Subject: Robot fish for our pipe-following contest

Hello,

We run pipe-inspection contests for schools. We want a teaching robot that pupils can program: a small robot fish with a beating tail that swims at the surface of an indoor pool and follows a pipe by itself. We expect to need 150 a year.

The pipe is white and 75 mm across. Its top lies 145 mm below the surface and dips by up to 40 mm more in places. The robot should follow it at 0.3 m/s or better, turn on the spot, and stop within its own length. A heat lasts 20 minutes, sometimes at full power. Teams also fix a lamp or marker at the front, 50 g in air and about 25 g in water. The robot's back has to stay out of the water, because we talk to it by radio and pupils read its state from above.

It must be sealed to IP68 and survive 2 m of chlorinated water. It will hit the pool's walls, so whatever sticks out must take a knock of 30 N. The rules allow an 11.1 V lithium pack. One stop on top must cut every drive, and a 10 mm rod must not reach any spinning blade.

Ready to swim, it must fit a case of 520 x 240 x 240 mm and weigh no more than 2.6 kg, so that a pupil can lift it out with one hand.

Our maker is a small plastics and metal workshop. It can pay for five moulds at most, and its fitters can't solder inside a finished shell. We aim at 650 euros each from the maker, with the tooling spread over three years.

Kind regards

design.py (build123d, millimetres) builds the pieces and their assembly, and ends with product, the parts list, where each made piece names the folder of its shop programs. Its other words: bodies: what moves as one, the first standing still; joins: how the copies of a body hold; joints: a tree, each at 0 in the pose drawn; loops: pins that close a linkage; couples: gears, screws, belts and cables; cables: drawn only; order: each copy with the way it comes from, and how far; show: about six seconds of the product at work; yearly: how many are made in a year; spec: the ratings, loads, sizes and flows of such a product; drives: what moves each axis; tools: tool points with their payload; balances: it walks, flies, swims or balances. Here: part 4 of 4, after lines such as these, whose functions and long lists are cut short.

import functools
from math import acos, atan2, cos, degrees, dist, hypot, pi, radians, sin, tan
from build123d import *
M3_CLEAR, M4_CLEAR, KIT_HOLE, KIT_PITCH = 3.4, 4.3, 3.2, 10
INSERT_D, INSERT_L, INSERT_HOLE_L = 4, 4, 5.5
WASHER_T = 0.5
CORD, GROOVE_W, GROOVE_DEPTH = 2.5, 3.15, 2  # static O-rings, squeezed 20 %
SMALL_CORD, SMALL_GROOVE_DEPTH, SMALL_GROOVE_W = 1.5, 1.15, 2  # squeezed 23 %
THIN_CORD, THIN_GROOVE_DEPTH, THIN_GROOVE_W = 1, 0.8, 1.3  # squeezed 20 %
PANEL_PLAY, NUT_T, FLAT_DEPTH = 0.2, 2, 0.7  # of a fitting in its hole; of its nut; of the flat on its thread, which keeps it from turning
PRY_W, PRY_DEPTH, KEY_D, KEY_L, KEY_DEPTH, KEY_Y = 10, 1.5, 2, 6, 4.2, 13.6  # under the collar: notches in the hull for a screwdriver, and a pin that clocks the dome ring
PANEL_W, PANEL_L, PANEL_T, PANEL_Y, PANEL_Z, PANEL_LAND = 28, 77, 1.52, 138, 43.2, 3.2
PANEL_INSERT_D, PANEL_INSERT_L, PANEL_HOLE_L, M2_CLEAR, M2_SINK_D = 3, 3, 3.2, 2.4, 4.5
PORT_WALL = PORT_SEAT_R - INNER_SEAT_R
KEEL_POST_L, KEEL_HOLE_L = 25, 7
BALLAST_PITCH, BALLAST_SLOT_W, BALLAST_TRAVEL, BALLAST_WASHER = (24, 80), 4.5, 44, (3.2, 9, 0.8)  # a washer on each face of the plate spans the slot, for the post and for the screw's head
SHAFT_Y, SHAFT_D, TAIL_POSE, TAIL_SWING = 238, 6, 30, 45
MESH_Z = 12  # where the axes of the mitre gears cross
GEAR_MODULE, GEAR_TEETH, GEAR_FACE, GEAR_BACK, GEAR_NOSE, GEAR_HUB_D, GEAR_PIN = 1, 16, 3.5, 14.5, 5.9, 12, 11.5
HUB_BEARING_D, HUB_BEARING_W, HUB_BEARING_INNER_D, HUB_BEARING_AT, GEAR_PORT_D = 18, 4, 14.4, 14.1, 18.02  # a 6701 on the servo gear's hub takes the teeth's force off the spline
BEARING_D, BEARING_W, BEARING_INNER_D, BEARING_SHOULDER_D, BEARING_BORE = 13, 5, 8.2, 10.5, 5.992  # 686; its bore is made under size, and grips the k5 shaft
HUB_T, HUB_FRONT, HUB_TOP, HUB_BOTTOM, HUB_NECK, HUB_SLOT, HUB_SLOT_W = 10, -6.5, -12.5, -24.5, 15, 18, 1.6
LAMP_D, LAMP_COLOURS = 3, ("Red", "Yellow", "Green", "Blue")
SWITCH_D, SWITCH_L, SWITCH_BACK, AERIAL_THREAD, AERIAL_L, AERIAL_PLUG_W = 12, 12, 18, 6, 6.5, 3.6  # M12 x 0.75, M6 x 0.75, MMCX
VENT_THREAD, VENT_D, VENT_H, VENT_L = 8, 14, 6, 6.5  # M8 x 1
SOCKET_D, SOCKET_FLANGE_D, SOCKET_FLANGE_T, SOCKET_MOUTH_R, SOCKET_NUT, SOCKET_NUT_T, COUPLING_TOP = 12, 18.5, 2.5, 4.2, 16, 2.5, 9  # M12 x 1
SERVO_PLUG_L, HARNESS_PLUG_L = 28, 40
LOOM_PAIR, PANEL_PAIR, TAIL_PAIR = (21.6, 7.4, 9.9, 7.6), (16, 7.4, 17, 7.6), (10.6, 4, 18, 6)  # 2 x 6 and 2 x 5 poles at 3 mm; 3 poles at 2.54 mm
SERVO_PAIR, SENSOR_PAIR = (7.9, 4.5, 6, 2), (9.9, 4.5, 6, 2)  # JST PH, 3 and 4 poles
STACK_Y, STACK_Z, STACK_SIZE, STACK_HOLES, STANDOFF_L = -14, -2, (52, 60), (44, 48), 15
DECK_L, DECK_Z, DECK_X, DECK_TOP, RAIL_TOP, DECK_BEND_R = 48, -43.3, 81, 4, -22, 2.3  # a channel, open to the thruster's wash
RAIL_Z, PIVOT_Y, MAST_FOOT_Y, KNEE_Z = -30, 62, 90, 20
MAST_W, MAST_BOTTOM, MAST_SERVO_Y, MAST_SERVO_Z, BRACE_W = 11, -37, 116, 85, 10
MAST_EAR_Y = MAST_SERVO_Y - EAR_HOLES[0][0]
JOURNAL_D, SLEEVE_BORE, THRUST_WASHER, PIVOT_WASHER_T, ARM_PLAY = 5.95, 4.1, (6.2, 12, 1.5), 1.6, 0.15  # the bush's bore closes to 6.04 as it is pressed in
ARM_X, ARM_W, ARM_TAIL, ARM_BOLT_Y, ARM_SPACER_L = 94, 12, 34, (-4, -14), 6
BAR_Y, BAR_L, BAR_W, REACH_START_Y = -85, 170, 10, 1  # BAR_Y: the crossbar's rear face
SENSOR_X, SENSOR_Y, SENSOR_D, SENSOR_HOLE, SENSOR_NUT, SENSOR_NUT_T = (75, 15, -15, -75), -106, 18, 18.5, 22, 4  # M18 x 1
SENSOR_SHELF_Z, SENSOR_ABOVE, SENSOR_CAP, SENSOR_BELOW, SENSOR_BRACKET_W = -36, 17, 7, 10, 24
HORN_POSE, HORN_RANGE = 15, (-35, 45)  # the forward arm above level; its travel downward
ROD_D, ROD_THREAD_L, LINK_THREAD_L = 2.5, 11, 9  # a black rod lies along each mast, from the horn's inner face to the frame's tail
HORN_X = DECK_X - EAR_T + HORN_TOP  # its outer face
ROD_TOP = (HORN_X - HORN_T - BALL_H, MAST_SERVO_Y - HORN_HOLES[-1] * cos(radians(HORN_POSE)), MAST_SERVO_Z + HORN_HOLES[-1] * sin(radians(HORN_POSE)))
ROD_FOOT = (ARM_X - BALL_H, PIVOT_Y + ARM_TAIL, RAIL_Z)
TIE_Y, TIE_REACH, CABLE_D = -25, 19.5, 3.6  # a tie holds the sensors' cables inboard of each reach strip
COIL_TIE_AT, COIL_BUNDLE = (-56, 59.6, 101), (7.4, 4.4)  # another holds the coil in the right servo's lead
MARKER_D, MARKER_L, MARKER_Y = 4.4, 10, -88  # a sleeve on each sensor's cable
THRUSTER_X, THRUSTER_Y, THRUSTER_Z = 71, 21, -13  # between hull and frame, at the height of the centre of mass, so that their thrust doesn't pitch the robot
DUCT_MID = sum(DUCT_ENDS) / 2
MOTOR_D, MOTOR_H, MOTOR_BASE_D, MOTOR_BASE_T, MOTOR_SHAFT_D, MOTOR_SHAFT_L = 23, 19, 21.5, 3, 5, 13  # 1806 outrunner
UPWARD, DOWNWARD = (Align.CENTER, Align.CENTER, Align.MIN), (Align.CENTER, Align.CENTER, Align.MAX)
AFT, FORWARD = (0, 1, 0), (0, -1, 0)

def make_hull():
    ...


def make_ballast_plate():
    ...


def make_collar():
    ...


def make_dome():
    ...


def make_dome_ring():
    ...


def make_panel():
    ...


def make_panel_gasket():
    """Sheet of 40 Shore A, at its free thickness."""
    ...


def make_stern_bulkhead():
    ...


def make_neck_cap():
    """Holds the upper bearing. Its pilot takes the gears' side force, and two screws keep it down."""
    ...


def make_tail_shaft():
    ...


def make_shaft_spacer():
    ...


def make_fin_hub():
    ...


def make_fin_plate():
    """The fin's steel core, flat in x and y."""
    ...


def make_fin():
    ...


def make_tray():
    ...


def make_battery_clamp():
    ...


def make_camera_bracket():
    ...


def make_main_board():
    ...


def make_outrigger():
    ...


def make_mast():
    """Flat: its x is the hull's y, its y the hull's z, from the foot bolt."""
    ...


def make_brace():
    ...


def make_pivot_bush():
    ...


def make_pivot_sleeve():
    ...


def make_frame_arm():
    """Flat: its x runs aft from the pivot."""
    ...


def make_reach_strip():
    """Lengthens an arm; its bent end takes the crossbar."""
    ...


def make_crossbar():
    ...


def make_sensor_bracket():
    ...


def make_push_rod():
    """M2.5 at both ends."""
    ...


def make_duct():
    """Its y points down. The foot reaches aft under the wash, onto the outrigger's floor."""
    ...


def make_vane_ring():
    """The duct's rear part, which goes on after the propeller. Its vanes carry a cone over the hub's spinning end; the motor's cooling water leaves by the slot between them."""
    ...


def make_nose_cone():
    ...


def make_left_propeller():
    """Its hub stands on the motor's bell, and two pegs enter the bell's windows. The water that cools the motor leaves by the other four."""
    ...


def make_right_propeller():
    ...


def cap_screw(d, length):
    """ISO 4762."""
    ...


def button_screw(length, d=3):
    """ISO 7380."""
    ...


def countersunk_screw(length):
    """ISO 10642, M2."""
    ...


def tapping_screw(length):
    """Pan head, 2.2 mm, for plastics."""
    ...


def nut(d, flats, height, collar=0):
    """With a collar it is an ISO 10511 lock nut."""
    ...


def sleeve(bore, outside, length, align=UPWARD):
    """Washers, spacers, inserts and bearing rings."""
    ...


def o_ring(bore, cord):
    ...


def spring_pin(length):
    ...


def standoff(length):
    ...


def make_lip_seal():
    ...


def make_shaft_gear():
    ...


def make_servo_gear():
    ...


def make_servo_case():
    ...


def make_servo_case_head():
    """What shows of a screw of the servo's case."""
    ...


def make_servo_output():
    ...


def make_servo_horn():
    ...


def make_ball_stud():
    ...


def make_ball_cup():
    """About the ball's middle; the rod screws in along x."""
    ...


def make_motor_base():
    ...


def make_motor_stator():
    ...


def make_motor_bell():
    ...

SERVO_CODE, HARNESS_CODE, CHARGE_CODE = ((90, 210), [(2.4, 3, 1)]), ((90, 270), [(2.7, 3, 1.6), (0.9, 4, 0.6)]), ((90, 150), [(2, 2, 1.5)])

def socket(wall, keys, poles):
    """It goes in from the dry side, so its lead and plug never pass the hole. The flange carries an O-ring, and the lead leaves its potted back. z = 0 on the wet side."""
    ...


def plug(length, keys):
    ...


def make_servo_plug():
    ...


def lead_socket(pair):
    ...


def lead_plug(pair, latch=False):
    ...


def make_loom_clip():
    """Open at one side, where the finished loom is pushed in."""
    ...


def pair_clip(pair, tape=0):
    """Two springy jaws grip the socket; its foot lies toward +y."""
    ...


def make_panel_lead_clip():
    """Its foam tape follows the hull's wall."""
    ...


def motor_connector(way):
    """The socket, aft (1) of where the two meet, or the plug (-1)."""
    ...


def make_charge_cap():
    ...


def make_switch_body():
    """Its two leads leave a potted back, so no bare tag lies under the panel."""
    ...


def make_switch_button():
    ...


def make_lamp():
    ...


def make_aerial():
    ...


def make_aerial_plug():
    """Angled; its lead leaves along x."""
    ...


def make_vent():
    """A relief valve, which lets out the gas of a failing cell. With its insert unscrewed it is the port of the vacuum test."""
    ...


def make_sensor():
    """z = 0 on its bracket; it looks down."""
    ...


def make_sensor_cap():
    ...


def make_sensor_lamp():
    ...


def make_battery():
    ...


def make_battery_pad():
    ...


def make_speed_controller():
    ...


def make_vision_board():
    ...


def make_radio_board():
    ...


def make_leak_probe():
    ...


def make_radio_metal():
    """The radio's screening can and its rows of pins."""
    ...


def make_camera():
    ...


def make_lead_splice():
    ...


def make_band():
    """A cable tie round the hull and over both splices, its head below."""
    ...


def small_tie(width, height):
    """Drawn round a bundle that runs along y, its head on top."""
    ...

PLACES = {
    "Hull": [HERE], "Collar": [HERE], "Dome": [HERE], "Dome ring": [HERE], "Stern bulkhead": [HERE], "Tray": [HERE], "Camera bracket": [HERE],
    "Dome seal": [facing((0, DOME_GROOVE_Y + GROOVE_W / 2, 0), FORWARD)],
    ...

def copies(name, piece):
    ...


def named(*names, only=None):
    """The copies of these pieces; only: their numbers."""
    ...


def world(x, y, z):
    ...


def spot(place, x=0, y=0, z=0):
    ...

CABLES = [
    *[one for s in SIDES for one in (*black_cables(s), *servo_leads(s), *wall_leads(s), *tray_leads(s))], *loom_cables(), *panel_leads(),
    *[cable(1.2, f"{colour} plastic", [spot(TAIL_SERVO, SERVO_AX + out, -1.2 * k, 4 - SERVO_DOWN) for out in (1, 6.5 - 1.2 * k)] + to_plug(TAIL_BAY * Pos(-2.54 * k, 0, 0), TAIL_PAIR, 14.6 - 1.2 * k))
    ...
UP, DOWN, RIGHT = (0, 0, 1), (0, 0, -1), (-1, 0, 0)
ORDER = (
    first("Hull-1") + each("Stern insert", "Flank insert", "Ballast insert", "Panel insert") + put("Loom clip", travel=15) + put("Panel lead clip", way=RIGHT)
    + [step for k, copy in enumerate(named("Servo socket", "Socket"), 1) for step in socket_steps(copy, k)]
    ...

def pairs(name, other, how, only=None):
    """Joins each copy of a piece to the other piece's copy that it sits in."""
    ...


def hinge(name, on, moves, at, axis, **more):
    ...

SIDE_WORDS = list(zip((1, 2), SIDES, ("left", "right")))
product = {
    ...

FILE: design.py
    "joins": [
        # the knurled inserts are melted in
        *pairs("Stern insert", "Hull", "press"), *pairs("Flank insert", "Hull", "press"), *pairs("Tray insert", "Tray", "press"),
        *pairs("Ballast insert", "Hull", "press"), *pairs("Panel insert", "Hull", "press"), *pairs("Bracket insert", "Camera bracket", "press"), *pairs("Duct insert", "Duct", "press"),
        # the lamps are set in epoxy
        ["Leak probe-1", "Tray-1", "glue"], ["Battery pad-1", "Battery clamp-1", "glue"], *[[f"{colour} lamp-1", "Panel-1", "glue"] for colour in LAMP_COLOURS],
        *pairs("Loom clip", "Hull", "glue"), *pairs("Motor socket", "Tray", "glue"), *[[copy, "Main board-1", "solder"] for copy in named("Loom socket", "Servo lead socket", "Sensor lead socket")],
        *pairs("Panel lead clip", "Hull", "glue"), *pairs("Panel lead socket", "Panel lead clip", "clamp"), *pairs("Tail lead clip", "Tail servo case", "glue"), *pairs("Tail lead socket", "Tail lead clip", "clamp"),
        ["Key pin-1", "Dome ring-1", "press"], ["Hub bearing inner ring-1", "Servo gear-1", "press"], *pairs("Pivot bush", "Frame arm", "press"),
        ["Lip seal-1", "Stern bulkhead-1", "press"], *pairs("Bearing inner ring", "Tail shaft", "press"),
        *pairs("Spring pin", ["Fin hub-1", "Shaft gear-1"], "press"), *pairs("Spring pin", "Tail shaft", "press"), ["Fin-1", "Fin plate-1", "overmould"],
        ["Band-1", "Hull-1", "tie"], *pairs("Lead splice", "Band", "tie"), *pairs("Bundle tie", "Reach strip", "tie"),
    ],

    "joints": [
        hinge("tail", "hull", "tail", (0, SHAFT_Y, 0), UP, range=[-TAIL_SWING - TAIL_POSE, TAIL_SWING - TAIL_POSE]),
        hinge("tail servo", "hull", "tail servo", (0, SHAFT_Y - GEAR_BACK, MESH_Z), AFT),
        *[hinge(f"{word} servo", "hull", f"{word} horn", (s * HORN_X, MAST_SERVO_Y, MAST_SERVO_Z), (1, 0, 0), range=list(HORN_RANGE)) for k, s, word in SIDE_WORDS],
        *[hinge(f"{word} rod", f"{word} horn", f"{word} rod", (s * ROD_TOP[0], *ROD_TOP[1:]), (1, 0, 0)) for k, s, word in SIDE_WORDS],  # a ball that works about one axis
        hinge("frame", "hull", "frame", (ARM_X, PIVOT_Y, RAIL_Z), (-1, 0, 0)),  # the rods raise it to 29 degrees, and lower it to 19 below level, where collar, dome and tray pass over the sensors
        *[hinge(f"{word} thruster", "hull", f"{word} rotor", (s * THRUSTER_X, THRUSTER_Y + DUCT_MID, THRUSTER_Z), AFT) for k, s, word in SIDE_WORDS],
        {"name": "main switch", "type": "slide", "on": "hull", "moves": "button", "at": world(*spot(PLACES["Switch button"][0])), "axis": list(DOWN), "range": [0, 1.5]},
    ],
    "loops": [{"between": [f"{word} rod", "frame"], "type": "ball", "at": world(s * ROD_FOOT[0], *ROD_FOOT[1:]), "axis": [1, 0, 0]} for k, s, word in SIDE_WORDS],
    "couples": [{"follows": "tail servo", "drive": "tail", "ratio": 1, "between": ["Servo gear-1", "Shaft gear-1"]}],
    "drives": [
        # the servo's 2 N m at stall, through mitre gears of 1 : 1 at 85 %
        {"joint": "tail", "by": ["Tail servo case-1", "Tail servo output-1"], "rated": 0.6, "peak": 1.7, "speed": 330, "brake": False},
        *[{"joint": f"{word} servo", "by": named("Mast servo case", "Mast servo output", only=[k]), "rated": 0.33, "peak": 1, "speed": 350, "brake": False} for k, s, word in SIDE_WORDS],
        # the controller's 5 A give 0.03 N m, 7500 rpm and about 5 N of thrust, for turning and braking; cruising at 0.4 m/s takes under 1 N in all
        *[{"joint": f"{word} thruster", "by": named("Motor stator", "Motor bell", only=[k]), "rated": 0.025, "peak": 0.03, "speed": 45000, "brake": False} for k, s, word in SIDE_WORDS],
    ],
    "tools": [{"on": "Crossbar-1", "at": world(0, SENSOR_Y, SENSOR_SHELF_Z), "payload_kg": 0.05}],  # a lamp or marker besides the sensors; an estimate
    "balances": True,  # it swims; on a bench it stands on its ballast
    "cables": CABLES,
    "order": ORDER,
    "show": [
        {"move": {"tail": -65, "left thruster": -360, "right thruster": 360}, "seconds": 0.7},
        {"move": {"tail": 5, "left thruster": -720, "right thruster": 720}, "seconds": 0.7},
        {"move": {"tail": -65, "left servo": HORN_RANGE[1], "right servo": HORN_RANGE[1], "left thruster": -1260, "right thruster": 1260}, "seconds": 1.2},
        {"move": {"tail": 15, "left thruster": -1620, "right thruster": 1620}, "seconds": 0.8},
        {"move": {"tail": -75, "left servo": 0, "right servo": 0, "left thruster": -2160, "right thruster": 2160}, "seconds": 1.2},
        {"move": {"tail": 0, "left thruster": -2520, "right thruster": 2520}, "seconds": 0.8},
    ],
    "spec": {"grams": 2350, "volts": 11.1, "ip": 68, "loads": [  # knocks on the pool's wall, and the tail servo at stall
        {"on": "Crossbar-1", "newtons": 30, "way": list(AFT), "at": world(0, BAR_Y, RAIL_Z)},
        {"on": "Crossbar-1", "newtons": 30, "way": [-1, 0, 0], "at": world(BAR_L / 2, BAR_Y, RAIL_Z)},
        {"on": "Mast servo case-1", "newtons": 30, "way": [-1, 0, 0], "at": world(DECK_X, MAST_EAR_Y, MAST_SERVO_Z)},
        {"joint": "tail", "newton_metres": 1.7}]},
}

if __name__ == "__main__":
    assembly = Compound(children=[
        *copies("Hull", make_hull()),  # Hull
        *copies("Collar", make_collar()),  # Collar
        *copies("Dome", make_dome()),  # Dome
        *copies("Dome ring", make_dome_ring()),  # Dome ring
        *copies("Stern bulkhead", make_stern_bulkhead()),  # Stern bulkhead
        *copies("Tray", make_tray()),  # Tray
        *copies("Camera bracket", make_camera_bracket()),  # Camera bracket
        *copies("Dome seal", o_ring(83, CORD)),  # Dome seal
        *copies("Nose seal", o_ring(87, CORD)),  # Nose seal
        *copies("Stern seal", o_ring(62, CORD)),  # Stern seal
        *copies("Collar screw", button_screw(12)),  # Collar screw
        *copies("Key pin", spring_pin(KEY_L)),  # Key pin
        *copies("Stern insert", sleeve(3, INSERT_D, INSERT_L, DOWNWARD)),  # Stern insert
        *copies("Stern screw", cap_screw(3, 8)),  # Stern screw
        *copies("Flank insert", sleeve(3, INSERT_D, INSERT_L, DOWNWARD)),  # Flank insert
        *copies("Band", make_band()),  # Band
        *copies("Lead splice", make_lead_splice()),  # Lead splice
        *copies("Leak probe", make_leak_probe()),  # Leak probe
        *copies("Socket", socket(PORT_WALL, *HARNESS_CODE)),  # Socket
        *copies("Servo socket", socket(PORT_WALL, *SERVO_CODE)),  # Servo socket
        *copies("Charge socket", socket(PANEL_T, *CHARGE_CODE)),  # Charge socket
        *copies("Socket seal", o_ring(13, SMALL_CORD)),  # Socket seal
        *copies("Socket nut", nut(SOCKET_D, SOCKET_NUT, SOCKET_NUT_T)),  # Socket nut
        *copies("Servo plug", make_servo_plug()),  # Servo plug
        *copies("Harness plug", plug(HARNESS_PLUG_L, HARNESS_CODE[0])),  # Harness plug
        *copies("Charge cap", make_charge_cap()),  # Charge cap
        *copies("Panel", make_panel()),  # Panel
        *copies("Panel gasket", make_panel_gasket()),  # Panel gasket
        *copies("Panel insert", sleeve(2, PANEL_INSERT_D, PANEL_INSERT_L, DOWNWARD)),  # Panel insert
        *copies("Panel screw", countersunk_screw(4)),  # Panel screw
        *copies("Switch body", make_switch_body()),  # Switch body
        *copies("Switch button", make_switch_button()),  # Switch button
        *copies("Switch seal", o_ring(12, THIN_CORD)),  # Switch seal
        *copies("Switch nut", nut(SWITCH_D, 14, NUT_T)),  # Switch nut
        *copies("Red lamp", make_lamp()),  # Red lamp
        *copies("Yellow lamp", make_lamp()),  # Yellow lamp
        *copies("Green lamp", make_lamp()),  # Green lamp
        *copies("Blue lamp", make_lamp()),  # Blue lamp
        *copies("Vent", make_vent()),  # Vent
        *copies("Vent seal", o_ring(9, SMALL_CORD)),  # Vent seal
        *copies("Vent nut", nut(VENT_THREAD, 11, NUT_T)),  # Vent nut
        *copies("Aerial", make_aerial()),  # Aerial
        *copies("Aerial seal", o_ring(7, THIN_CORD)),  # Aerial seal
        *copies("Aerial nut", nut(AERIAL_THREAD, 8, NUT_T)),  # Aerial nut
        *copies("Aerial plug", make_aerial_plug()),  # Aerial plug
        *copies("Neck cap", make_neck_cap()),  # Neck cap
        *copies("Neck cap seal", o_ring(16, SMALL_CORD)),  # Neck cap seal
        *copies("Neck cap screw", button_screw(8)),  # Neck cap screw
        *copies("Lip seal", make_lip_seal()),  # Lip seal
        *copies("Bearing outer ring", sleeve(BEARING_INNER_D + 0.4, BEARING_D, BEARING_W)),  # Bearing outer ring
        *copies("Bearing inner ring", sleeve(BEARING_BORE, BEARING_INNER_D, BEARING_W)),  # Bearing inner ring
        *copies("Tail shaft", make_tail_shaft()),  # Tail shaft
        *copies("Fin hub", make_fin_hub()),  # Fin hub
        *copies("Fin", make_fin()),  # Fin
        *copies("Fin plate", make_fin_plate()),  # Fin plate
        *copies("Shaft spacer", make_shaft_spacer()),  # Shaft spacer
        *copies("Shaft gear", make_shaft_gear()),  # Shaft gear
        *copies("Spring pin", spring_pin(HUB_T)),  # Spring pin
        *copies("Fin screw", button_screw(10)),  # Fin screw
        *copies("Servo gear", make_servo_gear()),  # Servo gear
        *copies("Servo gear screw", button_screw(8)),  # Servo gear screw
        *copies("Hub bearing outer ring", sleeve(HUB_BEARING_INNER_D + 0.4, HUB_BEARING_D, HUB_BEARING_W)),  # Hub bearing outer ring
        *copies("Hub bearing inner ring", sleeve(GEAR_HUB_D, HUB_BEARING_INNER_D, HUB_BEARING_W)),  # Hub bearing inner ring
        *copies("Tail servo case", make_servo_case()),  # Tail servo case
        *copies("Tail servo output", make_servo_output()),  # Tail servo output
        *copies("Tail servo washer", sleeve(3.2, 7, WASHER_T)),  # Tail servo washer
        *copies("Tail servo screw", button_screw(10)),  # Tail servo screw
        *copies("Tray insert", sleeve(3, INSERT_D, INSERT_L, DOWNWARD)),  # Tray insert
        *copies("Tray screw", cap_screw(3, 20)),  # Tray screw
        *copies("Ballast plate", make_ballast_plate()),  # Ballast plate
        *copies("Ballast insert", sleeve(3, INSERT_D, INSERT_L, DOWNWARD)),  # Ballast insert
        *copies("Keel post", standoff(KEEL_POST_L)),  # Keel post
        *copies("Ballast washer", sleeve(*BALLAST_WASHER)),  # Ballast washer
        *copies("Ballast bolt", button_screw(12)),  # Ballast bolt
        *copies("Battery", make_battery()),  # Battery
        *copies("Battery pad", make_battery_pad()),  # Battery pad
        *copies("Battery clamp", make_battery_clamp()),  # Battery clamp
        *copies("Clamp screw", button_screw(8)),  # Clamp screw
        *copies("Speed controller", make_speed_controller()),  # Speed controller
        *copies("Controller screw", tapping_screw(6.5)),  # Controller screw
        *copies("Main board", make_main_board()),  # Main board
        *copies("Board screw", button_screw(6)),  # Board screw
        *copies("Loom socket", lead_socket(LOOM_PAIR)),  # Loom socket
        *copies("Loom plug", lead_plug(LOOM_PAIR, latch=True)),  # Loom plug
        *copies("Servo lead socket", lead_socket(SERVO_PAIR)),  # Servo lead socket
        *copies("Servo lead plug", lead_plug(SERVO_PAIR)),  # Servo lead plug
        *copies("Sensor lead socket", lead_socket(SENSOR_PAIR)),  # Sensor lead socket
        *copies("Sensor lead plug", lead_plug(SENSOR_PAIR)),  # Sensor lead plug
        *copies("Panel lead socket", lead_socket(PANEL_PAIR)),  # Panel lead socket
        *copies("Panel lead plug", lead_plug(PANEL_PAIR, latch=True)),  # Panel lead plug
        *copies("Tail lead socket", lead_socket(TAIL_PAIR)),  # Tail lead socket
        *copies("Tail lead plug", lead_plug(TAIL_PAIR, latch=True)),  # Tail lead plug
        *copies("Panel lead clip", make_panel_lead_clip()),  # Panel lead clip
        *copies("Tail lead clip", pair_clip(TAIL_PAIR)),  # Tail lead clip
        *copies("Loom clip", make_loom_clip()),  # Loom clip
        *copies("Motor socket", motor_connector(1)),  # Motor socket
        *copies("Motor plug", motor_connector(-1)),  # Motor plug
        *copies("Bracket insert", sleeve(3, INSERT_D, INSERT_L, DOWNWARD)),  # Bracket insert
        *copies("Standoff", standoff(STANDOFF_L)),  # Standoff
        *copies("Stack screw", button_screw(6)),  # Stack screw
        *copies("Vision board", make_vision_board()),  # Vision board
        *copies("Radio board", make_radio_board()),  # Radio board
        *copies("Radio metal", make_radio_metal()),  # Radio metal
        *copies("Camera", make_camera()),  # Camera
        *copies("Camera screw", tapping_screw(6.5)),  # Camera screw
        *copies("Outrigger", make_outrigger()),  # Outrigger
        *copies("Outrigger screw", button_screw(6)),  # Outrigger screw
        *copies("Mast", make_mast()),  # Mast
        *copies("Brace", make_brace()),  # Brace
        *copies("Foot bolt", button_screw(12, 4)),  # Foot bolt
        *copies("Foot nut", nut(4, 7, 3.2, 1.8)),  # Foot nut
        *copies("Knee bolt", button_screw(10)),  # Knee bolt
        *copies("Knee nut", nut(3, 5.5, 2.4, 1.6)),  # Knee nut
        *copies("Pivot spacer", sleeve(M4_CLEAR, 10, 3)),  # Pivot spacer
        *copies("Pivot sleeve", make_pivot_sleeve()),  # Pivot sleeve
        *copies("Pivot bush", make_pivot_bush()),  # Pivot bush
        *copies("Thrust washer", sleeve(*THRUST_WASHER)),  # Thrust washer
        *copies("Pivot washer", sleeve(M4_CLEAR, THRUST_WASHER[1], PIVOT_WASHER_T)),  # Pivot washer
        *copies("Pivot bolt", button_screw(30, 4)),  # Pivot bolt
        *copies("Pivot nut", nut(4, 7, 3.2, 1.8)),  # Pivot nut
        *copies("Mast servo case", make_servo_case()),  # Mast servo case
        *copies("Mast servo output", make_servo_output()),  # Mast servo output
        *copies("Servo case head", make_servo_case_head()),  # Servo case head
        *copies("Horn", make_servo_horn()),  # Horn
        *copies("Horn screw", button_screw(6)),  # Horn screw
        *copies("Ear washer", sleeve(3.2, 7, WASHER_T)),  # Ear washer
        *copies("Ear bolt", button_screw(12)),  # Ear bolt
        *copies("Ear nut", nut(3, 5.5, 2.4, 1.6)),  # Ear nut
        *copies("Push rod", make_push_rod()),  # Push rod
        *copies("Ball stud", make_ball_stud()),  # Ball stud
        *copies("Ball cup", make_ball_cup()),  # Ball cup
        *copies("Rod nut", nut(ROD_D, 5, 2)),  # Rod nut
        *copies("Frame arm", make_frame_arm()),  # Frame arm
        *copies("Reach strip", make_reach_strip()),  # Reach strip
        *copies("Arm bolt", button_screw(20)),  # Arm bolt
        *copies("Arm spacer", sleeve(KIT_HOLE, 8, ARM_SPACER_L)),  # Arm spacer
        *copies("Arm nut", nut(3, 5.5, 2.4, 1.6)),  # Arm nut
        *copies("Bundle tie", small_tie(TIE_REACH, BAR_W)),  # Bundle tie
        *copies("Coil tie", small_tie(*COIL_BUNDLE)),  # Coil tie
        *copies("Crossbar", make_crossbar()),  # Crossbar
        *copies("Sensor bracket", make_sensor_bracket()),  # Sensor bracket
        *copies("Corner bolt", button_screw(10)),  # Corner bolt
        *copies("Bar bolt", button_screw(8)),  # Bar bolt
        *copies("Bar nut", nut(3, 5.5, 2.4, 1.6)),  # Bar nut
        *copies("Sensor", make_sensor()),  # Sensor
        *copies("Sensor cap", make_sensor_cap()),  # Sensor cap
        *copies("Sensor lamp", make_sensor_lamp()),  # Sensor lamp
        *copies("Cable marker", sleeve(CABLE_D, MARKER_D, MARKER_L)),  # Cable marker
        *copies("Upper sensor nut", nut(SENSOR_D, SENSOR_NUT, SENSOR_NUT_T)),  # Upper sensor nut
        *copies("Lower sensor nut", nut(SENSOR_D, SENSOR_NUT, SENSOR_NUT_T)),  # Lower sensor nut
        *copies("Duct", make_duct()),  # Duct
        *copies("Duct insert", sleeve(3, INSERT_D, INSERT_L, DOWNWARD)),  # Duct insert
        *copies("Duct screw", button_screw(6)),  # Duct screw
        *copies("Vane ring", make_vane_ring()),  # Vane ring
        *copies("Vane ring screw", tapping_screw(9.5)),  # Vane ring screw
        *copies("Motor base", make_motor_base()),  # Motor base
        *copies("Motor stator", make_motor_stator()),  # Motor stator
        *copies("Motor bell", make_motor_bell()),  # Motor bell
        *copies("Motor screw", cap_screw(2, 6)),  # Motor screw
        *copies("Nose cone", make_nose_cone()),  # Nose cone
        *copies("Cone screw", tapping_screw(9.5)),  # Cone screw
        *copies("Left propeller", make_left_propeller()),  # Left propeller
        *copies("Right propeller", make_right_propeller()),  # Right propeller
        *copies("Propeller nut", nut(MOTOR_SHAFT_D, 8, 4.7, 1.5)),  # Propeller nut
    ])
